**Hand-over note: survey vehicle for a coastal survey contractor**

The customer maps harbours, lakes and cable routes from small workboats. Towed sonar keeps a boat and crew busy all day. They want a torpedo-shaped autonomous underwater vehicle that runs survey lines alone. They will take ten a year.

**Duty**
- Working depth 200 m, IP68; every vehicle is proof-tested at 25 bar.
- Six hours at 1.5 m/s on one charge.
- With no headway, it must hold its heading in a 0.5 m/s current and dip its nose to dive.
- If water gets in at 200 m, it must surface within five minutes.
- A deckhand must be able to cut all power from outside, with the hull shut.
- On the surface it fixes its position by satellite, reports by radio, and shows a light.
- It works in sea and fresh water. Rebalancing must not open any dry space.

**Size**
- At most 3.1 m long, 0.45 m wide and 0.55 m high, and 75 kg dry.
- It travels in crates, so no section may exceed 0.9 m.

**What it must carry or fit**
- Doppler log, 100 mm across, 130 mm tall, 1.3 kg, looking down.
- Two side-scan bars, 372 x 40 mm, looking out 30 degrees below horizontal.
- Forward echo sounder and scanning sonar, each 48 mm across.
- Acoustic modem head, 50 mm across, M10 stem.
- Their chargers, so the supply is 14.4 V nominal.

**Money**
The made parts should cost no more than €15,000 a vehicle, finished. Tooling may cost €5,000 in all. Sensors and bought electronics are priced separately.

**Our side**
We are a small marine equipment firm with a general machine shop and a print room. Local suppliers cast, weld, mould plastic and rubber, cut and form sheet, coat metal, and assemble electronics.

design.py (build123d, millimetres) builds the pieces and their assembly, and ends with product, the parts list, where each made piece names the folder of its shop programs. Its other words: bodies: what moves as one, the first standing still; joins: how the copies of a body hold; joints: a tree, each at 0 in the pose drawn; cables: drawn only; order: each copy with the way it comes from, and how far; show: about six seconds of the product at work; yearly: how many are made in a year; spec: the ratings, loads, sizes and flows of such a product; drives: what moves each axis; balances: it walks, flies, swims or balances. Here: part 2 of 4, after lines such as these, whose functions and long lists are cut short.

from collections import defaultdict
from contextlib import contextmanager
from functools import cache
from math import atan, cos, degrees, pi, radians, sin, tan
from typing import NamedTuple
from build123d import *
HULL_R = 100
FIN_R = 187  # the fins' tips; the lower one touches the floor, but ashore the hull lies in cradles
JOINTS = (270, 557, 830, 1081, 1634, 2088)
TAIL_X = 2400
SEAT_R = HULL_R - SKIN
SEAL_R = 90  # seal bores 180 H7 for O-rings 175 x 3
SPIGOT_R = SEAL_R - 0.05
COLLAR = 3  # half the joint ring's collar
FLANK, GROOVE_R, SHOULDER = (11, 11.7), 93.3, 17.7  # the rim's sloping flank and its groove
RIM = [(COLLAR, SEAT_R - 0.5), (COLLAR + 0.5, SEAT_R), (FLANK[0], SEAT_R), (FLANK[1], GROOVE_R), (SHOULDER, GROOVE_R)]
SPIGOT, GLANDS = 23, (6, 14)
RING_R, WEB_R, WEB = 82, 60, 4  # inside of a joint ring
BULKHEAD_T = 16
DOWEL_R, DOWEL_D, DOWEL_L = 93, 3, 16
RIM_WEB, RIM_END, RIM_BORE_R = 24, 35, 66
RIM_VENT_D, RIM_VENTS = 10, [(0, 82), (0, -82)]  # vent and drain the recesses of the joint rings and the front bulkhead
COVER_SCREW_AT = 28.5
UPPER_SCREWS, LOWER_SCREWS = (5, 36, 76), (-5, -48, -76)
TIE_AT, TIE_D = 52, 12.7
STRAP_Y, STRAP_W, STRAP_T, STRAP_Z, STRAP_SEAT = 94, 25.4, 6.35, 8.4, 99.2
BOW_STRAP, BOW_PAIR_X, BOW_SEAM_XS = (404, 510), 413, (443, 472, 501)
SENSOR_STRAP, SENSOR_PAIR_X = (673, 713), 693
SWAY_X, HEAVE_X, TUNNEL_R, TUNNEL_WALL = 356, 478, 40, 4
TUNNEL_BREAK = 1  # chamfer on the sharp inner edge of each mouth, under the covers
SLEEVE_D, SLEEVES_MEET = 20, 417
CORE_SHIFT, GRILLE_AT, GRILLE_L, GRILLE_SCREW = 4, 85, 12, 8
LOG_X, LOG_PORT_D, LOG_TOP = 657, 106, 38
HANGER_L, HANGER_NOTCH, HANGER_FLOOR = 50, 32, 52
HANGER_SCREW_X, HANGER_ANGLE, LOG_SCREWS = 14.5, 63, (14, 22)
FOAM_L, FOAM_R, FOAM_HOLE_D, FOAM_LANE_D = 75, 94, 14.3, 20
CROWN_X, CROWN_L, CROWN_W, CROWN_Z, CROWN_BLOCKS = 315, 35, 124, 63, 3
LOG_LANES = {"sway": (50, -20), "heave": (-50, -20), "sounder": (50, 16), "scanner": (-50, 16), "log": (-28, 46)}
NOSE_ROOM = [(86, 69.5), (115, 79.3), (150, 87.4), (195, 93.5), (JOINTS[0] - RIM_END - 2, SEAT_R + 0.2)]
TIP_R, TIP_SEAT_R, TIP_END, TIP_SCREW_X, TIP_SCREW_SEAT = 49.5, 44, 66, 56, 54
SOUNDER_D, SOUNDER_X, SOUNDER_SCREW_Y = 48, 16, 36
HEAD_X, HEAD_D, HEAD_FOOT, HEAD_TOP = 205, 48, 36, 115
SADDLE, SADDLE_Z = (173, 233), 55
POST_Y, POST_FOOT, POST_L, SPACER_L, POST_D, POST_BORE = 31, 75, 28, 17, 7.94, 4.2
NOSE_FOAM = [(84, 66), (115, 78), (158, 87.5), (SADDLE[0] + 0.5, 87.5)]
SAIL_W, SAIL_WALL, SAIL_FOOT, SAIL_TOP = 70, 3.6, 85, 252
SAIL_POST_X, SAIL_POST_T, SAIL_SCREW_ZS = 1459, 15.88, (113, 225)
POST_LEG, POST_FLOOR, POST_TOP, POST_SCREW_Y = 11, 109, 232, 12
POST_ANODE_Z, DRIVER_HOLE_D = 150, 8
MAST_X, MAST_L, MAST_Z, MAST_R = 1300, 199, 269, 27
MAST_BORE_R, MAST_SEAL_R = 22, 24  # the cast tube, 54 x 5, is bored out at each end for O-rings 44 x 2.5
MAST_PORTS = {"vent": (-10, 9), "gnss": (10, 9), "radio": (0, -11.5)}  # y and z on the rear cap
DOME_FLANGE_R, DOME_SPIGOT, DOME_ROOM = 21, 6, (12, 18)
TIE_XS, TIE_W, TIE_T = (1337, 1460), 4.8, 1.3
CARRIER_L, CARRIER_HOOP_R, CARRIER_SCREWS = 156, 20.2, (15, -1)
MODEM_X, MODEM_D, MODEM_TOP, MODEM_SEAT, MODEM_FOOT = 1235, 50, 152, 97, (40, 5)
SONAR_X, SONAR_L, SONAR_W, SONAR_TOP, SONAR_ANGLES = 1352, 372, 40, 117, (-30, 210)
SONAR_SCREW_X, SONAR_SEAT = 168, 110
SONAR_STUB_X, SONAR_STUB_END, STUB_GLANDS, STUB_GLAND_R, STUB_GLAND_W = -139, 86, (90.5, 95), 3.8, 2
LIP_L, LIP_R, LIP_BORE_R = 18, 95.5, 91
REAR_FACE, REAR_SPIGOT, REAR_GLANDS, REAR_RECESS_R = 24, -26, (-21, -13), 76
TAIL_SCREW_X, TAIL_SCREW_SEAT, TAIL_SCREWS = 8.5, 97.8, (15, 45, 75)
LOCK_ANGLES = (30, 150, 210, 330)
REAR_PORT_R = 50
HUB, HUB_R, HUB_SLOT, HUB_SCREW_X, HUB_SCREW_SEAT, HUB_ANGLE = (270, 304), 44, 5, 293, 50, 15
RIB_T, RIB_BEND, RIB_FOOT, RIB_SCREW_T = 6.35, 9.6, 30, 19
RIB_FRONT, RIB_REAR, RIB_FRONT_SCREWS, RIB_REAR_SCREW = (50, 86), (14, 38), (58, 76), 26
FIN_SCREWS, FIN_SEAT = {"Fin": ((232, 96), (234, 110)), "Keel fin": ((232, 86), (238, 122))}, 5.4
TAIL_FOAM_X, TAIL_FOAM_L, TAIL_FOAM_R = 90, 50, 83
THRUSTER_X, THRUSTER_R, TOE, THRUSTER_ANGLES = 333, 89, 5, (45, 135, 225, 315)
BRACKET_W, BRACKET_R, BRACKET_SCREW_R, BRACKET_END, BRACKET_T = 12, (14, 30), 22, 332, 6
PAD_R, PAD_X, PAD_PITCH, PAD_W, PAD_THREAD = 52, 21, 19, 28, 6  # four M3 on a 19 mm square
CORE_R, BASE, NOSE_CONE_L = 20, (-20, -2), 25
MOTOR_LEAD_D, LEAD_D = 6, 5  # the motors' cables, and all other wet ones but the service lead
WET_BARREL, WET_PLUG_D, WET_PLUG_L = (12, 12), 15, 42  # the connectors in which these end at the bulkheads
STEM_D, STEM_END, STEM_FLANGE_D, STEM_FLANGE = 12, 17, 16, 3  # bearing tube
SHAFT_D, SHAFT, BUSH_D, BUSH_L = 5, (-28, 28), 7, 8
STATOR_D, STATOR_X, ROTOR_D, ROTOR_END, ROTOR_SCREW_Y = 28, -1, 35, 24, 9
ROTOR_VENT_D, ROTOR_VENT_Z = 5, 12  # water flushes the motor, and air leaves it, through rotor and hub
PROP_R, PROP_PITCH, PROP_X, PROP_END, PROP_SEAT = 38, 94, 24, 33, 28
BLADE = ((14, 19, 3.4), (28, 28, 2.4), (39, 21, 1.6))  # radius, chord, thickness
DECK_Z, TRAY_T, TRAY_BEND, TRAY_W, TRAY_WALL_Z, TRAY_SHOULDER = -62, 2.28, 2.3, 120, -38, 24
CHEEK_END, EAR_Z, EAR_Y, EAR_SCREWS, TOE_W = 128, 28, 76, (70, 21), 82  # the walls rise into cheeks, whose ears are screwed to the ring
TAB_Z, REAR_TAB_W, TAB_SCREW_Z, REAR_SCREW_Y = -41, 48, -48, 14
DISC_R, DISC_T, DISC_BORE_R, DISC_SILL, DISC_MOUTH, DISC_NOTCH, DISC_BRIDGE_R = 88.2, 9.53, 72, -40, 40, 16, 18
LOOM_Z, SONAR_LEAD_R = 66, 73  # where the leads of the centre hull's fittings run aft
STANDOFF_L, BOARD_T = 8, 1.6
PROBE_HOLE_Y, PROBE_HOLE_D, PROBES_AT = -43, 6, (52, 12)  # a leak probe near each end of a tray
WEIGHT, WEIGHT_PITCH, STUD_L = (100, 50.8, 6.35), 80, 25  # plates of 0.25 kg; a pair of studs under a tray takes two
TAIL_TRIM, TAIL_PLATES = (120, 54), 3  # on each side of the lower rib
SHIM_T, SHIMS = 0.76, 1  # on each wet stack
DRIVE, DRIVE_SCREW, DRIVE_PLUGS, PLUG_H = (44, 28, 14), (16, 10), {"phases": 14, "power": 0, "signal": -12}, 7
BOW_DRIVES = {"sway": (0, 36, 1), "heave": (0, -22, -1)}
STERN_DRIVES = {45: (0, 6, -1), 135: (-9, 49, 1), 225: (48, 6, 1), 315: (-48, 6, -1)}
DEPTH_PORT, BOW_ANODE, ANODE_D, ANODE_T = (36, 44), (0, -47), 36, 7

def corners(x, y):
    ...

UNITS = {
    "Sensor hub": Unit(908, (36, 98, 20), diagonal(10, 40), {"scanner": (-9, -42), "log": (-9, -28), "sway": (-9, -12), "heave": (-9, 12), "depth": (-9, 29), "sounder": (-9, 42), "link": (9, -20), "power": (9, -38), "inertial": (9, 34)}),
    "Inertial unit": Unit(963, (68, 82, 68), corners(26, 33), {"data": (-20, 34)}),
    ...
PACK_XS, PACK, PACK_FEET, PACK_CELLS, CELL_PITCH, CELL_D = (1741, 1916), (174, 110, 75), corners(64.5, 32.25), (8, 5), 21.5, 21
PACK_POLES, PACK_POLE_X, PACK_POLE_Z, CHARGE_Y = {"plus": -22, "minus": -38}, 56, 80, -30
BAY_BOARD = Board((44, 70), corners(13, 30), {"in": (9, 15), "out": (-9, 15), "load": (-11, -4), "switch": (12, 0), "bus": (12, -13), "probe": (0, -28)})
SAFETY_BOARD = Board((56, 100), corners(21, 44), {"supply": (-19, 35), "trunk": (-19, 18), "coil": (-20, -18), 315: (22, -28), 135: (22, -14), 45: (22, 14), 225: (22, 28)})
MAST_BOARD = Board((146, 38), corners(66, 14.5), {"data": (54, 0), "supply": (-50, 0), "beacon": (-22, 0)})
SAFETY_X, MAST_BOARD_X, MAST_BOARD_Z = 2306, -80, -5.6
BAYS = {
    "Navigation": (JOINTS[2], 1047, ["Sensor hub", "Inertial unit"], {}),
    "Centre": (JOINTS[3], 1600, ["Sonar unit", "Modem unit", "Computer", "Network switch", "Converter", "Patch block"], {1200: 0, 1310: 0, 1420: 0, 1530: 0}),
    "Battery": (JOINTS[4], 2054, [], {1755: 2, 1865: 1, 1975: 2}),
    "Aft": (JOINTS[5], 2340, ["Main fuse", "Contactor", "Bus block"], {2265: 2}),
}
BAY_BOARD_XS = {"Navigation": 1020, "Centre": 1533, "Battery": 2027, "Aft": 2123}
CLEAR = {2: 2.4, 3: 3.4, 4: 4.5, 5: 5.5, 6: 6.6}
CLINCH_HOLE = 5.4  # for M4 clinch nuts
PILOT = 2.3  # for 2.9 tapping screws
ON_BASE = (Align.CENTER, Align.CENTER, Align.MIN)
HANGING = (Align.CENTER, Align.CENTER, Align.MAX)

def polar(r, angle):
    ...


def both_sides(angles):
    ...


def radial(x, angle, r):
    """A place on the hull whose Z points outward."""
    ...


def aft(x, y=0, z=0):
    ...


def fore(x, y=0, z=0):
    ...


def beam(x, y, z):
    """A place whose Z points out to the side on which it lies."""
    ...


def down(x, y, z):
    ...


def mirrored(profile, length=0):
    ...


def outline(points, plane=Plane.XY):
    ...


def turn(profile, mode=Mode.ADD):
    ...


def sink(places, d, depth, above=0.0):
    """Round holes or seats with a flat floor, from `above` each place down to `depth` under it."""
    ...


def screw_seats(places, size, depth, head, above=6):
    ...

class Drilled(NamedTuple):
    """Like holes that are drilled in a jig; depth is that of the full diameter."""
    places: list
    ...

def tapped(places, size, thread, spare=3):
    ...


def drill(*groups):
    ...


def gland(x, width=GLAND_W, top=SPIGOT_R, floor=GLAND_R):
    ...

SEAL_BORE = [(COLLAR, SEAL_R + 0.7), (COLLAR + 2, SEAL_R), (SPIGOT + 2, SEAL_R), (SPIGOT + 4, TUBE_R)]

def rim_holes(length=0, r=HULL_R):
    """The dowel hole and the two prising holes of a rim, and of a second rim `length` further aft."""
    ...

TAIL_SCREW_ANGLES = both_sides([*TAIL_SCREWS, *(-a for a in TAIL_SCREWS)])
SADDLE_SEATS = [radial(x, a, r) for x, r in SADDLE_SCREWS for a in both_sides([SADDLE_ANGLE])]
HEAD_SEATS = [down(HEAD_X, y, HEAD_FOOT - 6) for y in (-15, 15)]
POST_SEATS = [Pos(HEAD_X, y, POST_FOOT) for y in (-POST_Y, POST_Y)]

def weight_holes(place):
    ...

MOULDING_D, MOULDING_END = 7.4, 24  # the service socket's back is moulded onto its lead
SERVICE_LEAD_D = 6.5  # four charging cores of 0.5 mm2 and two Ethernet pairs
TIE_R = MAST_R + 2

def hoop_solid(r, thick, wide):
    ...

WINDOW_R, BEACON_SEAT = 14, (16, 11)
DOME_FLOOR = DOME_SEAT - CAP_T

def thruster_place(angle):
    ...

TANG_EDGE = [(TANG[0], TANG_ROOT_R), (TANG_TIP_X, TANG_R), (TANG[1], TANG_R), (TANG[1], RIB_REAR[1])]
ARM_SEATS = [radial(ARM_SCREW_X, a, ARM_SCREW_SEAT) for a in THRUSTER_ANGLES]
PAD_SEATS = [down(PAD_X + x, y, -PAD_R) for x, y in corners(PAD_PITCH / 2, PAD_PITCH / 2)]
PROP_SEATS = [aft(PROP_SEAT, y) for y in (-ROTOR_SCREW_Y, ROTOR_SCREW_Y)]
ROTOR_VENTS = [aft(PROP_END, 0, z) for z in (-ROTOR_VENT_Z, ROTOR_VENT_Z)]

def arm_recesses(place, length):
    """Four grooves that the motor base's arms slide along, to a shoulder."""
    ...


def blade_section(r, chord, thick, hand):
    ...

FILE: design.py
def propeller(hand):
    """Three blades of true pitch on a hub that slips over the rotor; hand 1 is right-handed about +X."""
    with BuildPart() as blade:
        loft([blade_section(*row, hand) for row in BLADE])
        with Locations(aft(PROP_X)):
            Cylinder(PROP_R, 40, mode=Mode.INTERSECT)
    with BuildPart() as prop:
        turn([(STATOR_X, 0), (STATOR_X, CORE_R), (PROP_END, CORE_R), (PROP_END, 0)])
        with Locations(*[Rot(120 * k, 0, 0) for k in range(3)]):
            add(blade.part)
        sink([fore(STATOR_X)], ROTOR_D + 0.4, ROTOR_END - STATOR_X)
        sink([aft(PROP_END)], SHAFT_D + 0.3, PROP_END - ROTOR_END)
        screw_seats(PROP_SEATS, 3, 5, 6.4)
        sink(ROTOR_VENTS, ROTOR_VENT_D, PROP_END - ROTOR_END)
    return prop.part


@cache
def make_right_propeller():
    return propeller(1)


@cache
def make_left_propeller():
    return propeller(-1)


def pad_point(x, under=0):
    """A point on the duct's pad, or under it, as (x, radius) in the tail."""
    point = (thruster_place(90) * Pos(x, 0, -PAD_R - under)).position
    return point.X, point.Z


BRACKET_PAD = (-6, PAD_X + PAD_W / 2 + 1)  # its face runs on ahead of the duct, which deepens the neck
BRACKET_ROOT = HUB[1] - HUB_SLOT
BRACKET_THROAT = pad_point((BRACKET_END - pad_point(0, BRACKET_T)[0]) / cos(radians(TOE)), BRACKET_T)
BRACKET_KNEE = (HUB[1] + 4, BRACKET_R[1])
BRACKET_SEATS = [thruster_place(90) * seat * Pos(0, 0, BRACKET_T) for seat in PAD_SEATS]
BRACKET_HOLES = [Drilled(BRACKET_SEATS, CLEAR[3], BRACKET_T + 1), Drilled([fore(BRACKET_ROOT, 0, BRACKET_SCREW_R)], CLEAR[5], BRACKET_END - BRACKET_ROOT + 1)]
BRACKET_NECK = BRACKET_END + 0.5
BRACKET_CORNER = 3.6


@cache
def bracket_outline():
    pad = [pad_point(BRACKET_PAD[1], BRACKET_T), pad_point(BRACKET_PAD[1]), pad_point(BRACKET_PAD[0])]
    with BuildSketch() as side:
        Polygon((BRACKET_ROOT, BRACKET_R[0]), (BRACKET_END, BRACKET_R[0]), BRACKET_THROAT, *pad, BRACKET_KNEE, (BRACKET_ROOT, BRACKET_R[1]), align=None)
        for corner, r in ((BRACKET_THROAT, BRACKET_CORNER), (BRACKET_KNEE, 20)):
            fillet(side.vertices().sort_by_distance((*corner, 0))[0], r)
    return side.sketch


@cache
def make_thruster_bracket():
    with BuildPart() as bracket:
        extrude(Plane.XZ * bracket_outline(), amount=PAD_W / 2, both=True)
        with Locations(*[beam(BRACKET_NECK, y, BRACKET_SCREW_R) for y in (-BRACKET_W / 2, BRACKET_W / 2)]):
            Box(60, 60, PAD_W, align=(Align.MAX, Align.CENTER, Align.MIN), mode=Mode.SUBTRACT)
        drill(*BRACKET_HOLES)
    return bracket.part


# ---------------------------------------------------------------- motor core
STEM = [(BASE[0], STEM_FLANGE_D / 2), (BASE[0] + STEM_FLANGE, STEM_FLANGE_D / 2), (BASE[0] + STEM_FLANGE, STEM_D / 2), (STEM_END - 0.4, STEM_D / 2), (STEM_END, STEM_D / 2 - 0.4)]
STEM_BORE = [(BASE[0], BUSH_D / 2 + 0.3), (BASE[0] + 0.3, BUSH_D / 2), (STEM_END - 0.3, BUSH_D / 2), (STEM_END, BUSH_D / 2 + 0.3)]
SHAFT_SIDE = [(SHAFT[0], SHAFT_D / 2 - 0.4), (SHAFT[0] + 0.4, SHAFT_D / 2), (SHAFT[1] - 0.4, SHAFT_D / 2), (SHAFT[1], SHAFT_D / 2 - 0.4)]
BUSH_FLANGE, END_PLAY, COLLAR_D, COLLAR_L = 1, 0.1, 11, 5
COLLAR_X = BASE[0] - BUSH_FLANGE - END_PLAY - COLLAR_L / 2
ROTOR_PLATE, ROTOR_HUB = 4, STEM_END + BUSH_FLANGE + END_PLAY


@cache
def make_bearing_tube():
    with BuildPart() as stem:
        turn([*STEM, *reversed(STEM_BORE)])
    return stem.part


@cache
def make_motor_shaft():
    with BuildPart() as shaft:
        turn([(SHAFT[0], 0), *SHAFT_SIDE, (SHAFT[1], 0)])
    return shaft.part


@cache
def make_bush():
    with BuildPart() as bush:
        Cylinder(5.5, BUSH_FLANGE, align=ON_BASE)
        Cylinder(BUSH_D / 2 + 0.02, BUSH_L - BUSH_FLANGE, align=HANGING)
        Cylinder(SHAFT_D / 2 + 0.03, 2 * BUSH_L, mode=Mode.SUBTRACT)
    return bush.part


@cache
def make_shaft_collar():
    with BuildPart() as collar:
        Cylinder(COLLAR_D / 2, COLLAR_L, rotation=(0, 90, 0))
        sink([aft(COLLAR_L)], SHAFT_D + 0.04, 2 * COLLAR_L)
        sink([Pos(0, 0, COLLAR_D / 2)], 3, COLLAR_D / 2)
    return collar.part


@cache
def make_stator():
    # Nine wound teeth, and the potted ring in which the phase leads end.
    with BuildPart() as stator:
        with BuildSketch(Plane.YZ.offset(STATOR_X + 2)):
            Circle(STATOR_D / 2)
            with PolarLocations(STATOR_D / 2, 9):
                Rectangle(11, 2, mode=Mode.SUBTRACT)
        extrude(amount=STEM_END - STATOR_X - 3)
        with Locations(aft(STATOR_X)):
            Cylinder(STATOR_D / 2, 2, align=ON_BASE)
        sink([aft(STEM_END)], STEM_D + 0.05, STEM_END - STATOR_X)
    return stator.part


@cache
def make_rotor():
    # Twelve magnets in an iron ring, on a plate with the shaft's hub.
    plate, ring, hub, bore = ROTOR_END - ROTOR_PLATE, ROTOR_D / 2 - 1.2, ROTOR_HUB, SHAFT_D / 2 - 0.015
    with BuildPart() as rotor:
        turn([(0.5, ring), (0.5, ROTOR_D / 2), (ROTOR_END, ROTOR_D / 2), (ROTOR_END, bore), (hub, bore), (hub, 5.5), (plate, 5.5), (plate, ring)])
        with Locations(*[radial(9, 30 * k, STATOR_D / 2 + 0.5) for k in range(12)]):
            Box(15, 5.5, 2, align=ON_BASE)
        sink([aft(ROTOR_END, y) for y in (-ROTOR_SCREW_Y, ROTOR_SCREW_Y)], 3, ROTOR_PLATE)
        sink(ROTOR_VENTS, ROTOR_VENT_D, PROP_END - plate)
    return rotor.part


# ---------------------------------------------------------------- joint rings and bulkheads
SPIGOT_LEAD = [(SPIGOT - 2, SPIGOT_R), (SPIGOT, SPIGOT_R - 0.7)]
RING_SIDE = [(COLLAR, SEAT_R), (COLLAR, SPIGOT_R), *(p for x in GLANDS for p in gland(x)), *SPIGOT_LEAD]
RING_OUTSIDE = [*mirrored(RING_SIDE), *RING_SIDE]


def recess(mouth, floor, r, inner):
    way = 1 if floor > mouth else -1
    return [(mouth, r + 0.5), (mouth + 0.5 * way, r), (floor, r), (floor, inner)]


RING_DOWEL = Drilled([aft(COLLAR, 0, DOWEL_R)], DOWEL_D - 0.03, 2 * COLLAR + 1, reamed=True)
TRAY_SEATS = [aft(WEB, y, z) for y, z in corners(*EAR_SCREWS)]
JOINT_RING_HOLES = [RING_DOWEL, tapped(TRAY_SEATS, 4, 2 * WEB + 1.5)]


@cache
def make_joint_ring():
    with BuildPart() as ring:
        inside = recess(SPIGOT, WEB, RING_R, WEB_R)
        turn([*RING_OUTSIDE, *inside, *mirrored(inside)])
        drill(*JOINT_RING_HOLES)
    return ring.part


def drive_place(face, x, y, z, side):
    return face(x, y, z) * Rot(0, 0, 90 - 90 * side)


def drive_screws(place, z=0):
    return [place * Pos(s * DRIVE_SCREW[0], -s * DRIVE_SCREW[1], z) for s in (-1, 1)]


def ports(places):
    return tapped(places, 10, BULKHEAD_T + 3, 2)


FRONT_FACE = WEB - BULKHEAD_T
BOW_PORTS = [fore(FRONT_FACE, *lane) for lane in LOG_LANES.values()]
BOW_DRIVE_PLACES = {name: drive_place(aft, WEB, *row) for name, row in BOW_DRIVES.items()}
FRONT_ANODE, REAR_ANODE = fore(FRONT_FACE, *BOW_ANODE), aft(REAR_FACE)
FRONT_BULKHEAD_HOLES = [
    RING_DOWEL,
    tapped([FRONT_ANODE], 5, 8.9),
    tapped(TRAY_SEATS, 4, 9),
    tapped([p for place in BOW_DRIVE_PLACES.values() for p in drive_screws(place)], 3, 7),
    ports([*BOW_PORTS, fore(FRONT_FACE, *DEPTH_PORT)]),
]


@cache
def make_front_bulkhead():
    with BuildPart() as bulkhead:
        turn([*RING_OUTSIDE, *recess(SPIGOT, WEB, RING_R, 0), *reversed(recess(-SPIGOT, FRONT_FACE, RING_R, 0))])
        drill(*FRONT_BULKHEAD_HOLES)
    return bulkhead.part


RIB_ANGLES = (0, 90, 180, 270)
REAR_FLOOR, REAR_FIT_R = REAR_FACE - BULKHEAD_T, LIP_BORE_R - 0.05
REAR_LEAD = [(REAR_SPIGOT, SPIGOT_R - 0.7), (REAR_SPIGOT + 2, SPIGOT_R)]
REAR_FLANGE = [(-1, SPIGOT_R), (1, REAR_FIT_R), (LIP_L, REAR_FIT_R), (LIP_L, LIP_R - 0.3), (REAR_FACE - 0.5, LIP_R - 0.3), (REAR_FACE, LIP_R - 0.8)]
STERN_PORTS = [aft(REAR_FACE, *polar(REAR_PORT_R, a)) for a in THRUSTER_ANGLES]
STERN_DRIVE_PLACES = {angle: drive_place(fore, REAR_FLOOR, *row) for angle, row in STERN_DRIVES.items()}
REAR_BULKHEAD_HOLES = [
    tapped([radial(TAIL_SCREW_X, a, REAR_FIT_R) for a in (*TAIL_SCREW_ANGLES, *LOCK_ANGLES)], 4, 10.2, 2),
    tapped([REAR_ANODE, *(radial(0, a, 0) * aft(REAR_FACE, RIB_SCREW_T, r) for a in RIB_ANGLES for r in RIB_FRONT_SCREWS)], 5, 8.9),
    tapped([p for place in STERN_DRIVE_PLACES.values() for p in drive_screws(place)], 3, 7),
    ports(STERN_PORTS),
]


@cache
def make_rear_bulkhead():
    with BuildPart() as bulkhead:
        glands = [p for x in REAR_GLANDS for p in gland(x)]
        turn([*REAR_LEAD, *glands, *REAR_FLANGE, (REAR_FACE, 0), *reversed(recess(REAR_SPIGOT, REAR_FLOOR, REAR_RECESS_R, 0))])
        drill(*REAR_BULKHEAD_HOLES)
    return bulkhead.part


# ---------------------------------------------------------------- frames of the flooded modules
RIM_SEAT = [(SHOULDER, SEAT_R), (RIM_END - 0.5, SEAT_R), (RIM_END, SEAT_R - 0.5)]
RIM_SOCKET = [*SEAL_BORE[:2], (RIM_WEB, SEAL_R), (RIM_WEB, RIM_BORE_R)]
TIE_SEATS = [fore(RIM_WEB, y, z) for y, z in corners(TIE_AT, TIE_AT)]
RIM_RING_HOLES = [
    *rim_holes(r=SEAT_R),
    tapped([radial(COVER_SCREW_AT, a, SEAT_R) for a in both_sides(UPPER_SCREWS + LOWER_SCREWS)], 4, 10),
    Drilled(TIE_SEATS, CLEAR[6], RIM_END - RIM_WEB + 1),
    Drilled([aft(RIM_END, *vent) for vent in RIM_VENTS], RIM_VENT_D, RIM_END - RIM_WEB + 1),
]


@cache
def make_rim_ring():
    with BuildPart() as ring:
        turn([*RIM, *RIM_SEAT, (RIM_END, RIM_BORE_R), *reversed(RIM_SOCKET)])
        drill(*RIM_RING_HOLES)
    return ring.part


BOW_TIE_L, SENSOR_TIE_L = (JOINTS[k + 1] - JOINTS[k] - 2 * RIM_END for k in (0, 1))
TIE_THREAD = 16


def tie_bar(length):
    r = TIE_D / 2
    with BuildPart() as bar:
        turn([(0, 0), (0, r - 0.5), (0.5, r), (length - 0.5, r), (length, r - 0.5), (length, 0)])
        drill(tapped([fore(0), aft(length)], 6, TIE_THREAD))
    return bar.part


@cache
def make_bow_tie_bar():
    return tie_bar(BOW_TIE_L)


@cache
def make_sensor_tie_bar():
    return tie_bar(SENSOR_TIE_L)


def strap_holes(strap, pair_x, seam_xs=()):
    spots = [(pair_x, -STRAP_Z), (pair_x, STRAP_Z), *((x, 0) for x in seam_xs)]
    return tapped([Pos(x - strap[0], y, 0) for x, y in spots], 4, STRAP_T + 1.5)


BOW_STRAP_HOLES, SENSOR_STRAP_HOLES = strap_holes(BOW_STRAP, BOW_PAIR_X, BOW_SEAM_XS), strap_holes(SENSOR_STRAP, SENSOR_PAIR_X)


def seam_strap(strap, holes):
    with BuildPart() as bar:
        Box(strap[1] - strap[0], STRAP_W, STRAP_T, align=(Align.MIN, Align.CENTER, Align.MAX))
        drill(holes)
    return bar.part


@cache
def make_bow_strap():
    return seam_strap(BOW_STRAP, BOW_STRAP_HOLES)


@cache
def make_sensor_strap():
    return seam_strap(SENSOR_STRAP, SENSOR_STRAP_HOLES)


# A tunnel lies along its Y; the motor core goes in from +Y, with its cable facing aft.
TUNNEL_CORE = Plane((0, CORE_SHIFT, 0), x_dir=(0, -1, 0), z_dir=(-1, 0, 0)).location
TUNNEL_OUT_R, TUNNEL_LEAD_X = TUNNEL_R + TUNNEL_WALL, -37
GRILLE_SEATS = [Location((0, y, s * TUNNEL_OUT_R), (90 - 90 * s, 0, 0)) for y in (GRILLE_SCREW - GRILLE_AT, GRILLE_AT - GRILLE_SCREW) for s in (-1, 1)]


def tunnel(front, back):
    """The tube, on four sleeves that reach from `front` to `back` along the tie bars."""
    with BuildPart() as body:
        Cylinder(TUNNEL_OUT_R, 2 * SEAT_R, rotation=(90, 0, 0))
        with Locations(aft(0)):
            Cylinder(SEAT_R - 0.3, 2 * SEAT_R, mode=Mode.INTERSECT)
        with Locations((0, -TIE_AT, 0), (0, TIE_AT, 0)):
            Box(2 * TUNNEL_R - 4, 6, 2 * TIE_AT)
        sleeves = [aft(back, y, z) for y, z in corners(TIE_AT, TIE_AT)]
        with Locations(*sleeves):
            Cylinder(SLEEVE_D / 2, back - front, align=HANGING)
        with Locations(*[TUNNEL_CORE * seat for seat in ARM_SEATS]):
            Cylinder(4.5, 3, align=HANGING)
        Cylinder(TUNNEL_R, 2 * HULL_R, rotation=(90, 0, 0), mode=Mode.SUBTRACT)
        bore = body.faces().sort_by_distance((0, 0, 0))[0]
        chamfer(bore.edges().filter_by(GeomType.LINE, reverse=True), TUNNEL_BREAK)
        sink(sleeves, TIE_D + 0.4, back - front)
        arm_recesses(TUNNEL_CORE, 120)
        sink([TUNNEL_CORE * seat for seat in ARM_SEATS] + GRILLE_SEATS, CLEAR[3], 5, 1)
        sink([TUNNEL_CORE * down(TUNNEL_LEAD_X, 0, -TUNNEL_OUT_R)], WET_PLUG_D + 1, 6, 1)  # passes the motor's plug
    return body.part


@cache
def make_sway_tunnel():
    return tunnel(JOINTS[0] + RIM_END + 0.1 - SWAY_X, SLEEVES_MEET - SWAY_X)


@cache
def make_heave_tunnel():
    return tunnel(SLEEVES_MEET - HEAVE_X, JOINTS[1] - RIM_END - 0.1 - HEAVE_X)


HANGER_HALF, HANGER_CORNER = 78, 7
LOG_SEATS = [Pos(x, y, HANGER_FLOOR) for x, y in corners(*LOG_SCREWS)]
HANGER_HOLES = [
    Drilled([aft(HANGER_L / 2, y, TIE_AT) for y in (-TIE_AT, TIE_AT)], TIE_D + 0.3, HANGER_L + 1),
    Drilled(LOG_SEATS, CLEAR[5], HANGER_FLOOR - LOG_TOP + 1),
    tapped([radial(x, a, SEAT_R) for x in (-HANGER_SCREW_X, HANGER_SCREW_X) for a in both_sides([HANGER_ANGLE])], 4, 14),
]


@cache
def hanger_outline():
    with BuildSketch() as sketch:
        Circle(SEAT_R)
        with Locations((0, LOG_TOP)):
            Rectangle(2 * HANGER_HALF, HULL_R, align=(Align.CENTER, Align.MIN), mode=Mode.INTERSECT)
        with Locations((0, HANGER_FLOOR)):
            RectangleRounded(2 * HANGER_NOTCH, HULL_R, HANGER_CORNER, align=(Align.CENTER, Align.MIN), mode=Mode.SUBTRACT)
    return sketch.sketch


@cache
def make_log_hanger():
    with BuildPart() as hanger:
        extrude(Plane.YZ * hanger_outline(), amount=HANGER_L / 2, both=True)
        drill(*HANGER_HOLES)
    return hanger.part


SADDLE_INSERTS = [seat * Pos(0, 0, -4.2) for seat in SADDLE_SEATS]


@cache
def make_head_saddle():
    with BuildPart() as saddle:
        with BuildSketch():
            with BuildLine():
                room = [(x, r - 0.1) for x, r in NOSE_ROOM]
                Spline(*room)
                Polyline(room[-1], (room[-1][0], 0), (room[0][0], 0), room[0])
            make_face()
        revolve(axis=Axis.X)
        with Locations((sum(SADDLE) / 2, 0, SADDLE_Z)):
            Box(SADDLE[1] - SADDLE[0] - 1, 144, HULL_R, align=ON_BASE, mode=Mode.INTERSECT)
        with Locations((HEAD_X, 0, HEAD_FOOT - 6)):
            Cylinder(HEAD_D / 2 + 3, SADDLE_Z - HEAD_FOOT + 6, align=ON_BASE)
        sink([Pos(HEAD_X, 0, HEAD_FOOT)], HEAD_D + 0.5, 0, HULL_R)
        sink([Pos(HEAD_X, 0, HEAD_FOOT)], 12, 7)
        sink(HEAD_SEATS, CLEAR[4], 7)
        sink(SADDLE_INSERTS, 4, 7.5, 3)
        sink(POST_SEATS, 5, 10)
        sink(POST_SEATS, POST_D + 0.3, 0, HULL_R - POST_FOOT)
    return saddle.part


SENSOR_FOAM_HOLES = [*corners(TIE_AT, TIE_AT), *RIM_VENTS]
FOAM_LANES = [Pos(*lane, FOAM_L) for lane in LOG_LANES.values()]
NOSE_FOAM_HOLE = Drilled([aft(NOSE_FOAM[-1][0])], TIE_D, NOSE_FOAM[-1][0] - NOSE_FOAM[0][0] + 1)


@cache
def tail_foam_outline():
    with BuildSketch() as sketch:
        Circle(TAIL_FOAM_R)
        with Locations((RIB_T / 2, RIB_T / 2)):
            Rectangle(HULL_R, HULL_R, align=Align.MIN, mode=Mode.INTERSECT)
        with Locations(Location(polar(TAIL_FOAM_R, 135), 45)):  # a motor's cable is laid into this slot
            SlotCenterToCenter(2 * (TAIL_FOAM_R - REAR_PORT_R - 3), FOAM_HOLE_D, mode=Mode.SUBTRACT)
    return sketch.sketch


@cache
def make_sensor_foam():
    with BuildPart() as block:
        Cylinder(FOAM_R, FOAM_L, align=ON_BASE)
        sink([Pos(x, y, FOAM_L) for x, y in SENSOR_FOAM_HOLES], FOAM_HOLE_D, FOAM_L)
        sink(FOAM_LANES, FOAM_LANE_D, FOAM_L)
    return block.part


@cache
def make_crown_foam():
    with BuildPart() as block:
        with BuildSketch():
            Circle(SEAT_R)
            with Locations((0, CROWN_Z)):
                Rectangle(CROWN_W, HULL_R, align=(Align.CENTER, Align.MIN), mode=Mode.INTERSECT)
        extrude(amount=CROWN_L)
    return block.part


@cache
def make_nose_foam():
    with BuildPart() as block:
        turn([(NOSE_FOAM[0][0], 0), *NOSE_FOAM, (NOSE_FOAM[-1][0], 0)])
        drill(NOSE_FOAM_HOLE)
    return block.part


@cache
def make_tail_foam():
    with BuildPart() as block:
        extrude(tail_foam_outline(), amount=TAIL_FOAM_L)
    return block.part


# ---------------------------------------------------------------- sheet metal and trays
def flange(place, width, reach, thick, radius):
    """A quarter bend and its flat. The place lies on the bend's axis: the sheet comes along +X, `radius` below it, and turns up."""
    out = radius + thick
    with BuildPart() as bent:
        with BuildSketch(Plane.XZ):
            Circle(out)
            Circle(radius, mode=Mode.SUBTRACT)
            Rectangle(out, out, align=(Align.MIN, Align.MAX), mode=Mode.INTERSECT)
            with Locations((radius, 0)):
                Rectangle(thick, reach, align=Align.MIN)
        extrude(amount=width / 2, both=True)
    return bent.part.moved(place)


TRAY_OUT = TRAY_BEND + TRAY_T
TRAY_AXIS_Z, TRAY_HALF, EAR_AXIS = DECK_Z + TRAY_BEND, TRAY_W / 2 - TRAY_OUT, (WEB + TRAY_OUT, TRAY_W / 2 + TRAY_BEND)
CHEEK = [(TRAY_SHOULDER, TRAY_WALL_Z), (TRAY_SHOULDER, -EAR_Z), (EAR_AXIS[0], -EAR_Z), (EAR_AXIS[0], EAR_Z), (TRAY_SHOULDER, EAR_Z), (CHEEK_END, TRAY_WALL_Z)]
TRAY_NECK = 7  # from the end of the side walls to the rear tab's face


def tray_length(bay):
    return BAYS[bay][1] - BAYS[bay][0]


def tray_holes(bay):
    """Holes in the deck by their use, as x and y from the bay's front joint."""
    joint, _, units, weights = BAYS[bay]
    shifted = lambda x, spots: [(x - joint + u, v) for u, v in spots]
    feet = [p for name in units for p in shifted(UNITS[name].x, UNITS[name].feet)] + [p for x in PACK_XS if bay == "Battery" for p in shifted(x, PACK_FEET)]
    boards = shifted(BAY_BOARD_XS[bay], BAY_BOARD.holes) + (shifted(SAFETY_X, SAFETY_BOARD.holes) if bay == "Aft" else [])
    studs = [p for x in weights for p in shifted(x, [(-WEIGHT_PITCH / 2, 0), (WEIGHT_PITCH / 2, 0)])]
    return {"feet": (CLEAR[4], feet), "standoffs": (4.2, boards), "studs": (5, studs), "lead": (PROBE_HOLE_D, shifted(BAY_BOARD_XS[bay], [(0, PROBE_HOLE_Y)]))}


def tray(bay):
    # With its tube off it hangs from the ring: the ears' upper screws pull, and the deck's toe bears on the web.
    length = tray_length(bay)
    back, side_end = length - TRAY_OUT, length - TRAY_NECK
    half = [(WEB, TOE_W / 2), (TRAY_SHOULDER, TOE_W / 2), (TRAY_SHOULDER, TRAY_HALF), (side_end, TRAY_HALF), (side_end, REAR_TAB_W / 2), (back, REAR_TAB_W / 2)]
    hinge = lambda x, y, way: Plane((x, y, TRAY_AXIS_Z), x_dir=way, z_dir=(0, 0, 1)).location
    with BuildPart() as sheet:
        extrude(outline([*half, *((x, -y) for x, y in reversed(half))], Plane.XY.offset(DECK_Z)), amount=TRAY_T, dir=(0, 0, -1))
        add(flange(hinge(back, 0, (1, 0, 0)), REAR_TAB_W, TAB_Z - TRAY_AXIS_Z, TRAY_T, TRAY_BEND))
        for s in (-1, 1):
            add(flange(hinge((TRAY_SHOULDER + side_end) / 2, s * TRAY_HALF, (0, s, 0)), side_end - TRAY_SHOULDER, TRAY_WALL_Z - TRAY_AXIS_Z, TRAY_T, TRAY_BEND))
            extrude(outline(CHEEK, Plane.XZ.offset(-s * TRAY_W / 2)), amount=TRAY_T, dir=(0, -s, 0))
            ear = Plane((EAR_AXIS[0], s * EAR_AXIS[1], 0), x_dir=(-1, 0, 0), z_dir=(0, s, 0)).location
            add(flange(ear, 2 * EAR_Z, EAR_Y - EAR_AXIS[1], TRAY_T, TRAY_BEND))
        for d, spots in tray_holes(bay).values():
            if spots:
                sink([Pos(x, y, DECK_Z) for x, y in spots], d, TRAY_T)
        sink(TRAY_SEATS, CLEAR[4], 0, TRAY_T)
        sink([aft(length, y, TAB_SCREW_Z) for y in (-REAR_SCREW_Y, REAR_SCREW_Y)], CLINCH_HOLE, TRAY_T)
    return sheet.part


@cache
def make_navigation_tray():
    return tray("Navigation")


@cache
def make_centre_tray():
    return tray("Centre")


@cache
def make_battery_tray():
    return tray("Battery")


@cache
def make_aft_tray():
    return tray("Aft")


DISC_HOLES = Drilled([Pos(y, TAB_SCREW_Z, DISC_T) for y in (-REAR_SCREW_Y, REAR_SCREW_Y)], CLEAR[4], DISC_T + 1)


@cache
def end_disc_outline():
    with BuildSketch() as window:
        Circle(DISC_BORE_R)
        with Locations((0, DISC_SILL)):
            Rectangle(2 * DISC_R, DISC_R, align=(Align.CENTER, Align.MAX), mode=Mode.SUBTRACT)
        with Locations(*[polar(SONAR_LEAD_R, a) for a in SONAR_ANGLES]):
            Circle(DISC_BRIDGE_R, mode=Mode.SUBTRACT)
    with BuildSketch() as sketch:
        Circle(DISC_R)
        add(window.sketch, mode=Mode.SUBTRACT)
        # Its mouth and notches pass the fittings that reach into the centre bay, and their leads.
        Rectangle(DISC_MOUTH, HULL_R, align=(Align.CENTER, Align.MIN), mode=Mode.SUBTRACT)
        with Locations(*[Location(polar(DISC_R, a), -a) for a in SONAR_ANGLES]):
            SlotCenterToCenter(2 * (DISC_R - SONAR_LEAD_R), DISC_NOTCH, mode=Mode.SUBTRACT)
    return sketch.sketch


@cache
def make_end_disc():
    with BuildPart() as disc:
        extrude(end_disc_outline(), amount=DISC_T)
        drill(DISC_HOLES)
    return disc.part


WEIGHT_HOLES = Drilled(weight_holes(Location()), CLEAR[6], WEIGHT[2] + 1)


@cache
def make_trim_weight():
    with BuildPart() as weight:
        Box(*WEIGHT, align=HANGING)
        drill(WEIGHT_HOLES)
    return weight.part


@cache
def make_trim_shim():
    with BuildPart() as shim:
        with BuildSketch():
            RectangleRounded(*WEIGHT[:2], 2)
        extrude(amount=-SHIM_T)
        sink(WEIGHT_HOLES.places, WEIGHT_HOLES.d, SHIM_T)
    return shim.part


RIB_OUT = RIB_BEND + RIB_T
RIB_XS = (REAR_FACE + RIB_OUT, HUB[0] - RIB_OUT)
RIB_UPPER = [(RIB_XS[0], RIB_FRONT[1]), (110, RIB_FRONT[1]), *TANG_EDGE, (RIB_XS[1], RIB_REAR[1])]

RIB_LOWER = [(RIB_XS[1], RIB_REAR[0]), (150, RIB_REAR[0]), (RIB_XS[0] + 14, RIB_FRONT[0]), (RIB_XS[0], RIB_FRONT[0])]
RIB_WINDOWS = [(*TAIL_TRIM, 34), (195, 42, 26)]
TAIL_TRIM_SEATS = [beam(TAIL_TRIM[0], y, TAIL_TRIM[1]) for y in (-RIB_T / 2, RIB_T / 2)]
RIB_FRONT_SEATS = [aft(REAR_FACE + RIB_T, RIB_SCREW_T, r) for r in RIB_FRONT_SCREWS]
RIB_REAR_SEAT = fore(HUB[0] - RIB_T, RIB_SCREW_T, RIB_REAR_SCREW)
RIB_HOLES = [
    tapped([beam(x, RIB_T / 2, r) for screws in FIN_SCREWS.values() for x, r in screws], 4, RIB_T + 1.5),
    Drilled(weight_holes(TAIL_TRIM_SEATS[1]), CLEAR[5], RIB_T + 1),
    Drilled([seat * down(0, 0, -RIB_T) for seat in (*RIB_FRONT_SEATS, RIB_REAR_SEAT)], CLEAR[5], RIB_T + 1),
]


@cache
def make_tail_rib():
    hinge = lambda x, span, way: Plane((x, RIB_T / 2 + RIB_BEND, sum(span) / 2), x_dir=(way, 0, 0), z_dir=(0, 1, 0)).location
    with BuildPart() as rib:
        extrude(outline(RIB_UPPER + RIB_LOWER, Plane.XZ), amount=RIB_T / 2, both=True)
        for x, span, way in zip(RIB_XS, (RIB_FRONT, RIB_REAR), (-1, 1)):
            add(flange(hinge(x, span, way), span[1] - span[0], RIB_FOOT - RIB_T / 2 - RIB_BEND, RIB_T, RIB_BEND))
        for x, r, d in RIB_WINDOWS:
            sink([beam(x, RIB_T / 2, r)], d, RIB_T)
        drill(*RIB_HOLES)
    return rib.part


HUB_SIDE = [(HUB[0], HUB_R - 0.5), (HUB[0] + 0.5, HUB_R), (HUB[1] - 0.5, HUB_R), (HUB[1], HUB_R - 0.5)]
HUB_SLOT_W = BRACKET_W + 0.2
HUB_HOLES = [
    tapped([radial(0, a, 0) * RIB_REAR_SEAT * Pos(0, 0, -RIB_T) for a in RIB_ANGLES], 5, 8.9),
    tapped([aft(BRACKET_ROOT, *polar(BRACKET_SCREW_R, a)) for a in THRUSTER_ANGLES], 5, 13.3),
    tapped([radial(HUB_SCREW_X, a, HUB_R) for a in both_sides([-HUB_ANGLE, HUB_ANGLE])], 4, 11.2),
]


@cache
def make_tail_hub():
    with BuildPart() as hub:
        turn([(HUB[0], 0), *HUB_SIDE, (HUB[1], 0)])
        with Locations(*[radial(HUB[1], a, 0) for a in THRUSTER_ANGLES[:2]]):
            Box(2 * HUB_SLOT, HUB_SLOT_W, 2 * HULL_R, mode=Mode.SUBTRACT)
        drill(*HUB_HOLES)
    return hub.part


# ---------------------------------------------------------------- inside the sail and the mast
POST_HALF = SAIL_W / 2 - SAIL_WALL - 0.1
POST_FLOOR_SEATS = [Pos(0, y, POST_FLOOR) for y in (-POST_SCREW_Y, POST_SCREW_Y)]
POST_ANODE = beam(0, POST_HALF - POST_LEG, POST_ANODE_Z) * Rot(180, 0, 0)
SAIL_POST_HOLES = [
    tapped([beam(0, y, z) for y in (-POST_HALF, POST_HALF) for z in SAIL_SCREW_ZS], 4, POST_LEG + 1.5, 2),
    Drilled(POST_FLOOR_SEATS, CLEAR[4], 12),
    tapped([beam(0, POST_HALF, POST_ANODE_Z)], 5, POST_LEG + 2, 2),
    Drilled([beam(0, -POST_HALF, POST_ANODE_Z)], DRIVER_HOLE_D, POST_LEG + 1),
]


@cache
def sail_post_outline():
    with BuildSketch() as sketch:
        Rectangle(2 * POST_HALF, POST_TOP, align=(Align.CENTER, Align.MIN))
        Circle(HULL_R, mode=Mode.SUBTRACT)
        with Locations((0, POST_FLOOR)):
            RectangleRounded(2 * (POST_HALF - POST_LEG), POST_TOP, 4.5, align=(Align.CENTER, Align.MIN), mode=Mode.SUBTRACT)
    return sketch.sketch


@cache
def make_sail_post():
    with BuildPart() as post:
        extrude(Plane.YZ * sail_post_outline(), amount=SAIL_POST_T / 2, both=True)
        drill(*SAIL_POST_HOLES)
    return post.part


CARRIER_DISC = 3
CARRIER_SEATS = [fore(-CARRIER_DISC, y, CARRIER_SCREWS[1]) for y in (-CARRIER_SCREWS[0], CARRIER_SCREWS[0])]
MAST_BOARD_SEATS = [Pos(MAST_BOARD_X + x, y, MAST_BOARD_Z + BOARD_T) for x, y in MAST_BOARD.holes]


@cache
def make_mast_carrier():
    # Its disc lies on the rear cap at x = 0; two rails carry the board.
    r = MAST_BORE_R - 0.4
    with BuildPart() as carrier:
        with BuildSketch(Plane.YZ):
            Circle(r)
            with Locations(*[(s * 16, MAST_BOARD_Z) for s in (-1, 1)]):
                Rectangle(10, 9, align=(Align.CENTER, Align.MAX), mode=Mode.INTERSECT)
        extrude(amount=-CARRIER_L)
        with Locations(aft(0)):
            Cylinder(r, CARRIER_DISC, align=HANGING)
        with Locations(aft(-98), aft(1.5 - CARRIER_L)):
            add(hoop_solid(CARRIER_HOOP_R, r - CARRIER_HOOP_R, 3))
        sink([aft(0, *port) for port in MAST_PORTS.values()], 9, CARRIER_DISC)
        sink(CARRIER_SEATS, CLEAR[3], CARRIER_DISC)
        sink(MAST_BOARD_SEATS, PILOT, 12)
    return carrier.part


def bare_board(board):
    with BuildPart() as pcb:
        with BuildSketch():
            RectangleRounded(*board.size, 2)
            with Locations(*board.holes):
                Circle(1.6, mode=Mode.SUBTRACT)
        extrude(amount=BOARD_T)
    return pcb.part


@cache
def make_bay_board():
    return bare_board(BAY_BOARD)


@cache
def make_safety_board():
    return bare_board(SAFETY_BOARD)


@cache
def make_mast_board():
    return bare_board(MAST_BOARD)


# ---------------------------------------------------------------- bought units
FOOT_THREAD = 9.5


def keyed_plugs(places):
    with Locations(*places):
        Cylinder(4.5, PLUG_H, align=ON_BASE)
        with Locations((4.5, 0, 0)):
            Box(1.6, 1.6, PLUG_H, align=ON_BASE)


@cache
def make_unit(name):
    # The cased electronics on the trays
    unit = UNITS[name]
    length, width, height = unit.size
    with BuildPart() as case:
        with BuildSketch():
            RectangleRounded(length, width, 4)
        extrude(amount=12 if name == "Contactor" else height)
        if name == "Contactor":
            Cylinder(length / 2 - 0.5, height, align=ON_BASE)
        else:
            chamfer(case.edges().group_by(Axis.Z)[-1], 1)
        if name in ("Computer", "Converter"):
            with Locations(*[(0, y, z) for y in (-width / 2, width / 2) for z in range(12, height - 2, 5)]):
                Box(length, 6, 2.5, mode=Mode.SUBTRACT)
        keyed_plugs([Pos(x, y, height) for x, y in unit.plugs.values()])
        sink([down(x, y, 0) for x, y in unit.feet], 4, FOOT_THREAD)
    return case.part


@cache
def make_battery_module():
    # Forty cells between two holders; the protection board has its poles aft and its charging port forward
    length, width, height = PACK
    with BuildPart() as pack:
        for z, thick in ((0, 12), (height - 10, 10)):
            with BuildSketch(Plane.XY.offset(z)):
                RectangleRounded(length, width, 10)
            extrude(amount=thick)
        with BuildSketch(Plane.XY.offset(12)):
            with GridLocations(CELL_PITCH, CELL_PITCH, *PACK_CELLS):
                Circle(CELL_D / 2)
        extrude(amount=height - 22)
        with Locations((0, sum(PACK_POLES.values()) / 2, height)):
            Box(2 * (PACK_POLE_X - PLUG_H), 32, 11, align=ON_BASE)
        keyed_plugs([aft(PACK_POLE_X - PLUG_H, y, PACK_POLE_Z) for y in PACK_POLES.values()])
        keyed_plugs([fore(PLUG_H - PACK_POLE_X, CHARGE_Y, PACK_POLE_Z)])
        sink([down(x, y, 0) for x, y in PACK_FEET], 4, FOOT_THREAD)
    return pack.part


@cache
def make_motor_drive():
    with BuildPart() as drive:
        with BuildSketch():
            RectangleRounded(*DRIVE[:2], 3)
        extrude(amount=DRIVE[2])
        keyed_plugs([Pos(x, 0, DRIVE[2]) for x in DRIVE_PLUGS.values()])
        sink(drive_screws(Location(), DRIVE[2]), CLEAR[3], DRIVE[2])
    return drive.part


PORT_THREAD, SHORT_THREAD = 14, 10


def screw_in(d, length, flats, head, nose=None, bore=0):
    # A fitting that screws into a port; the O-ring that it carries under its hexagon is not drawn
    with BuildPart() as fitting:
        with BuildSketch():
            RegularPolygon(flats / 2, 6, major_radius=False)
        extrude(amount=head)
        Cylinder(d / 2, length, align=HANGING)
        if nose:
            Cylinder(nose[0] / 2, head + nose[1], align=ON_BASE)
        if bore:
            Cylinder(bore / 2, 100, mode=Mode.SUBTRACT)
    return fitting.part


def penetrator(lead):
    return screw_in(10, PORT_THREAD, 16, 8, (12, 10), lead)


@cache
def make_penetrator():
    return penetrator(LEAD_D)


@cache
def make_service_penetrator():
    return penetrator(SERVICE_LEAD_D)


@cache
def make_depth_sensor():
    return screw_in(10, BULKHEAD_T + 2, 16, 7, (13, 3))


@cache
def make_vacuum_port():
    return screw_in(10, PORT_THREAD, 16, 6, (14, 12))


@cache
def make_relief_valve():
    return screw_in(10, PORT_THREAD, 16, 6, (15, 10))


@cache
def make_magnetic_switch():
    return screw_in(8, SHORT_THREAD, 11, 3, (10, 2))


SOCKET_HEAD, SOCKET_BARREL, PLUG_L, PLUG_TAIL, PLUG_CAP = 4, (14, 14), 50, 78, (11, 8)


@cache
def make_service_socket():
    with BuildPart() as socket:
        add(screw_in(10, SHORT_THREAD, 16, SOCKET_HEAD, SOCKET_BARREL))
        Cylinder(MOULDING_D / 2, MOULDING_END, align=HANGING)
    return socket.part


@cache
def make_wet_socket():
    return screw_in(10, PORT_THREAD, 16, SOCKET_HEAD, WET_BARREL)


@cache
def make_wet_plug():
    r = WET_PLUG_D / 2
    with BuildPart() as plug:
        revolve(outline([(0, 0), (r - 0.5, 0), (r, 0.5), (r, WET_PLUG_L - 12), (4, WET_PLUG_L), (0, WET_PLUG_L)], Plane.XZ), Axis.Z)
        sink([down(0, 0, 0)], WET_BARREL[0], WET_BARREL[1] + 1)
    return plug.part


BEACON_PLUG = aft(BEACON_SEAT[0], 0, 5)


@cache
def make_beacon():
    # Its body is shut in between the dome and the front cap's shoulder, and its lamp stands in the dome.
    front, r = DOME_FLOOR + DOME_SPIGOT + 0.1, WINDOW_R - 0.1
    tip, lamp = front - DOME_ROOM[1] + 1, DOME_ROOM[0] / 2 - 1
    with BuildPart() as beacon:
        turn([(tip, 0), (tip, lamp - 2), (tip + 2, lamp), (front, lamp), (front, r), (BEACON_SEAT[0], r), (BEACON_SEAT[0], 0)])
        keyed_plugs([BEACON_PLUG])
    return beacon.part


@cache
def make_service_plug():
    with BuildPart() as plug:
        turn([(0, 0), (0, 9.5), (1, 10.5), (PLUG_L - 8, 10.5), (PLUG_L, 6), (PLUG_L + 2, 4), (PLUG_L + PLUG_TAIL, 4), (PLUG_L + PLUG_TAIL, 0)])
        with Locations(aft(PLUG_L + PLUG_TAIL)):
            Cylinder(PLUG_CAP[0] / 2, PLUG_CAP[1], align=HANGING)
        fillet(plug.edges().sort_by(Axis.X)[-1], 2)
        sink([fore(0)], SOCKET_BARREL[0], SOCKET_BARREL[1] + 1)
    return plug.part


@cache
def make_acoustic_head():
    with BuildPart() as head:
        with Locations((0, 0, MODEM_FOOT[1])):
            Cylinder(MODEM_D / 2, MODEM_TOP - MODEM_SEAT - MODEM_FOOT[1], align=ON_BASE)
        fillet(head.edges().sort_by(Axis.Z)[-1], 4)
        Cylinder(MODEM_FOOT[0] / 2, MODEM_FOOT[1], align=ON_BASE)
        Cylinder(5, PORT_THREAD, align=HANGING)
    return head.part


SONAR_SEATS = [Pos(x, 0, SONAR_SEAT) for x in (-SONAR_SCREW_X, SONAR_SCREW_X)]


@cache
def make_sonar_bar():
    # Its back is moulded to the hull; its cable leaves by a stub with two O-rings.
    with BuildPart() as bar:
        with BuildSketch(Plane.XY.offset(SONAR_TOP)):
            SlotOverall(SONAR_L, SONAR_W)
        extrude(amount=SEAT_R - SONAR_TOP)
        fillet(bar.edges().group_by(Axis.Z)[-1], 12)
        sink([aft(SONAR_L)], 2 * HULL_R, 2 * SONAR_L)
        with Locations((SONAR_STUB_X, 0, SONAR_STUB_END)):
            Cylinder(4.97, HULL_R + 2 - SONAR_STUB_END, align=ON_BASE)
        with Locations(*[(SONAR_STUB_X, 0, r + STUB_GLAND_W / 2) for r in STUB_GLANDS]):
            add(hoop_solid(STUB_GLAND_R, 2, STUB_GLAND_W), mode=Mode.SUBTRACT)
        screw_seats(SONAR_SEATS, 4, 12, 7.6, 8)
    return bar.part


LOG_BODY_R, LOG_HEAD_R, LOG_HEAD, LOG_FACE, LOG_TILT = 43, 50, (-62, -80), -92, 22
LOG_PLUG = Pos(34, 6, LOG_TOP)


@cache
def make_doppler_log():
    with BuildPart() as log:
        side = [(0, LOG_TOP), (LOG_BODY_R, LOG_TOP), (LOG_BODY_R, LOG_HEAD[0]), (LOG_HEAD_R, LOG_HEAD[0]), (LOG_HEAD_R, LOG_HEAD[1] + 4), (10, LOG_FACE), (0, LOG_FACE)]
        revolve(outline(side, Plane.XZ), Axis.Z)
        with Locations(*[Rot(0, 0, 45 + 90 * k) * Location((29, 0, LOG_FACE + 7.6), (0, 180 - LOG_TILT, 0)) for k in range(4)]):
            Cylinder(16, 6)
        keyed_plugs([LOG_PLUG])
        sink([Pos(x, y, LOG_TOP) for x, y in corners(*LOG_SCREWS)], 5, 13)
    return log.part


SOUNDER_FLANGE, SOUNDER_LUG_W = 4, 14
SOUNDER_SEATS = [aft(TIP_END + SOUNDER_FLANGE, y) for y in (-SOUNDER_SCREW_Y, SOUNDER_SCREW_Y)]


@cache
def make_echo_sounder():
    with BuildPart() as sounder:
        turn([(SOUNDER_X, 0), (SOUNDER_X, SOUNDER_D / 2), (TIP_END, SOUNDER_D / 2), (TIP_END, 0)])
        with BuildSketch(Plane.YZ.offset(TIP_END)):
            SlotCenterToCenter(2 * SOUNDER_SCREW_Y, SOUNDER_LUG_W)
        extrude(amount=SOUNDER_FLANGE)
        keyed_plugs([aft(TIP_END + SOUNDER_FLANGE)])
        sink(SOUNDER_SEATS, CLEAR[4], SOUNDER_FLANGE)
    return sounder.part


HEAD_THREADS = [seat * Pos(0, 0, -6) for seat in HEAD_SEATS]


@cache
def make_scanning_sonar():
    with BuildPart() as head:
        with Locations((HEAD_X, 0, HEAD_FOOT)):
            Cylinder(HEAD_D / 2, HEAD_TOP - HEAD_FOOT, align=ON_BASE)
        fillet(head.edges().sort_by(Axis.Z)[-1], 3)
        keyed_plugs([down(HEAD_X, 0, HEAD_FOOT)])
        sink(HEAD_THREADS, 4, 8)
    return head.part


PROBE, PROBE_FOOT = (5, 8, 23), (12, 16, 2)  # it hangs under a tray, down into the bilge


@cache
def make_leak_probe():
    with BuildPart() as probe:
        Box(*PROBE_FOOT, align=HANGING)
        Box(*PROBE, align=HANGING)
    return probe.part


@cache
def make_anode():
    with BuildPart() as anode:
        Cylinder(ANODE_D / 2, ANODE_T, align=ON_BASE)
        fillet(anode.edges().sort_by(Axis.Z)[-1], 3)
        sink([Pos(0, 0, ANODE_T)], CLEAR[5], ANODE_T)
    return anode.part


@cache
def make_grommet():
    # The sheet lies from x = 0 to its thickness.
    side = [(-1.5, 1.2), (-1.5, 4.2), (0, 4.2), (0, PROBE_HOLE_D / 2)]
    with BuildPart() as grommet:
        turn([*side, *mirrored(side, TRAY_T)])
    return grommet.part


@cache
def make_cable_tie():
    return hoop_solid(TIE_R, TIE_T, TIE_W)


# ---------------------------------------------------------------- standard parts
KEY = {"ISO4762": {2: 1.5, 3: 2.5, 4: 3, 5: 4, 6: 5}, "ISO7380": {3: 2, 4: 2.5, 5: 3}, "ISO10642": {4: 2.5}, "ISO4026": {3: 1.5}}
CAP_HEAD = {2: 3.8, 3: 5.5, 4: 7, 5: 8.5, 6: 10}


def screw_sizes(code):
    kind, size = code.split()
    return kind, *(float(v) for v in size.lstrip("M").split("x"))


@cache
def make_screw(code):
    kind, d, length = screw_sizes(code)
    r = d / 2
    point = [(0.3, -length), (r, 0.8 * d - length)] if kind == "TAPPING" else [(r - 0.12 * d, -length), (r, 0.12 * d - length)]
    head = {
        "ISO4762": [(r, 0), (CAP_HEAD.get(d, d) / 2, 0), (CAP_HEAD.get(d, d) / 2, 0.9 * d), (CAP_HEAD.get(d, d) / 2 - 0.1 * d, d)],
        "ISO7380": [(r, 0), (0.95 * d, 0), (0.95 * d, 0.08 * d), (0.76 * d, 0.34 * d), (0.4 * d, 0.55 * d)],
        "ISO10642": [(r, -0.62 * d), (1.12 * d, 0)],
        "ISO4026": [(r, 0)],
        "TAPPING": [(r, 0), (0.95 * d, 0), (0.95 * d, 0.48 * d), (0.62 * d, 0.83 * d)],
    }[kind]
    top = head[-1][1]
    with BuildPart() as screw:
        revolve(outline([(0, -length), *point, *head, (0, top)], Plane.XZ), Axis.Z)
        with BuildSketch(Plane.XY.offset(top)):
            if kind == "TAPPING":
                with PolarLocations(0, 2, angular_range=180):
                    Rectangle(d, 0.7)
            else:
                RegularPolygon(KEY[kind][d] / 2, 6, major_radius=False)
        extrude(amount=-0.4 * d, mode=Mode.SUBTRACT)
    return screw.part


@cache
def make_hex_bolt(code):
    _, d, length = screw_sizes(code)
    return screw_in(d, length, 1.6 * d, 0.7 * d)


@cache
def make_sleeve(d, bore, start, end):
    """Inserts, standoffs, studs and dowels, along Z."""
    with BuildPart() as sleeve:
        with Locations((0, 0, start)):
            Cylinder(d / 2, end - start, align=ON_BASE)
            if bore:
                Cylinder(bore / 2, end - start, align=ON_BASE, mode=Mode.SUBTRACT)
    return sleeve.part


@cache
def make_clinch_nut():
    with BuildPart() as nut:
        revolve(outline([(2, -0.9), (2.7, -0.9), (2.7, 0), (3.95, 0), (3.95, 2), (2, 2)], Plane.XZ), Axis.Z)
    return nut.part


@cache
def make_lock_nut():
    with BuildPart() as nut:
        with BuildSketch():
            RegularPolygon(4, 6, major_radius=False)
        extrude(amount=4.7)
        Cylinder(3.6, 6.2, align=ON_BASE)
        Cylinder(2.5, 6.2, align=ON_BASE, mode=Mode.SUBTRACT)
    return nut.part


@cache
def make_o_ring(bore, cord):
    with BuildPart() as ring:
        Torus((bore + cord) / 2, cord / 2)
    return ring.part


# ---------------------------------------------------------------- the vehicle, in the order in which it is built
HULL = Pos(0, 0, FIN_R)
TAIL_AT, MAST_AT = Pos(TAIL_X, 0, 0), Pos(MAST_X, 0, MAST_Z)
AFT, FORE, UP, DOWN = (1, 0, 0), (-1, 0, 0), (0, 0, 1), (0, 0, -1)
PLACES, ORDER, JOINS, AXES = defaultdict(list), [], [], {}
BENCHES = [ORDER]
# Machine screws have a locking patch, and wet ones go into aluminium with jointing compound; neither is drawn
SCREWS = {
    "Cover screw": "ISO7380 M4x12", "Long cover screw": "ISO7380 M4x16", "Tray screw": "ISO7380 M4x10", "Fin screw": "ISO7380 M4x10", "Guard screw": "ISO4762 M4x60",
    "Board screw": "ISO7380 M3x8", "Cap screw": "ISO7380 M3x8", "Pad screw": "ISO7380 M3x10", "Tip screw": "ISO7380 M3x20", "Rib screw": "ISO7380 M5x14",
    "Band screw": "ISO4762 M4x25", "Hull screw": "ISO4762 M4x16", "Drive screw": "ISO4762 M3x20", "Log screw": "ISO4762 M5x25", "Bracket screw": "ISO4762 M5x45",
    "Tie bar screw": "ISO4762 M6x25", "Lock screw": "ISO10642 M4x12", "Collar screw": "ISO4026 M3x3", "Arm screw": "TAPPING 2.9x13", "Grille screw": "TAPPING 2.9x13",
    "Carrier screw": "TAPPING 2.9x9.5", "Anode screw": "ISO7380 M5x14", "Dome screw": "ISO4762 M2x6", "Trim screw": "ISO7380 M5x50", "Trim bolt": "ISO4017 M5x55",
}


def rounded(vector):
    return [round(v, 4) + 0.0 for v in vector]


def heading(place, way):
    """A direction given in a piece's own axes, in the vehicle's."""
    return rounded((place * Pos(*way)).position - place.position)


def put(name, place, way=None, travel=0, join=None, **words):
    """Places a copy, and lists the step that brings it there from `way`, in its own axes."""
    PLACES[name].append(HULL * place)
    copy = f"{name}-{len(PLACES[name])}"
    BENCHES[-1].append({"put": [copy], **({"from": heading(place, way), "travel": travel} if way else {}), **words})
    if join:
        JOINS.append([copy, *join])
    return copy


def fasten(name, seats, on=Location()):
    return [put(name, on * seat, UP, screw_sizes(SCREWS[name])[2] + 4) for seat in seats]


@contextmanager
def built_aside(name, way, travel):
    BENCHES.append([])
    yield
    steps = BENCHES.pop()
    ORDER.append({"group": name, "steps": steps})
    BENCHES[-1].append({"put": [f"@{name}"], "from": rounded(way), "travel": travel})


def seal(name, on, starts, width):
    # O-rings are stretched over their spigot
    for x in starts:
        put(name, on * aft(x + width / 2), in_place="opened")
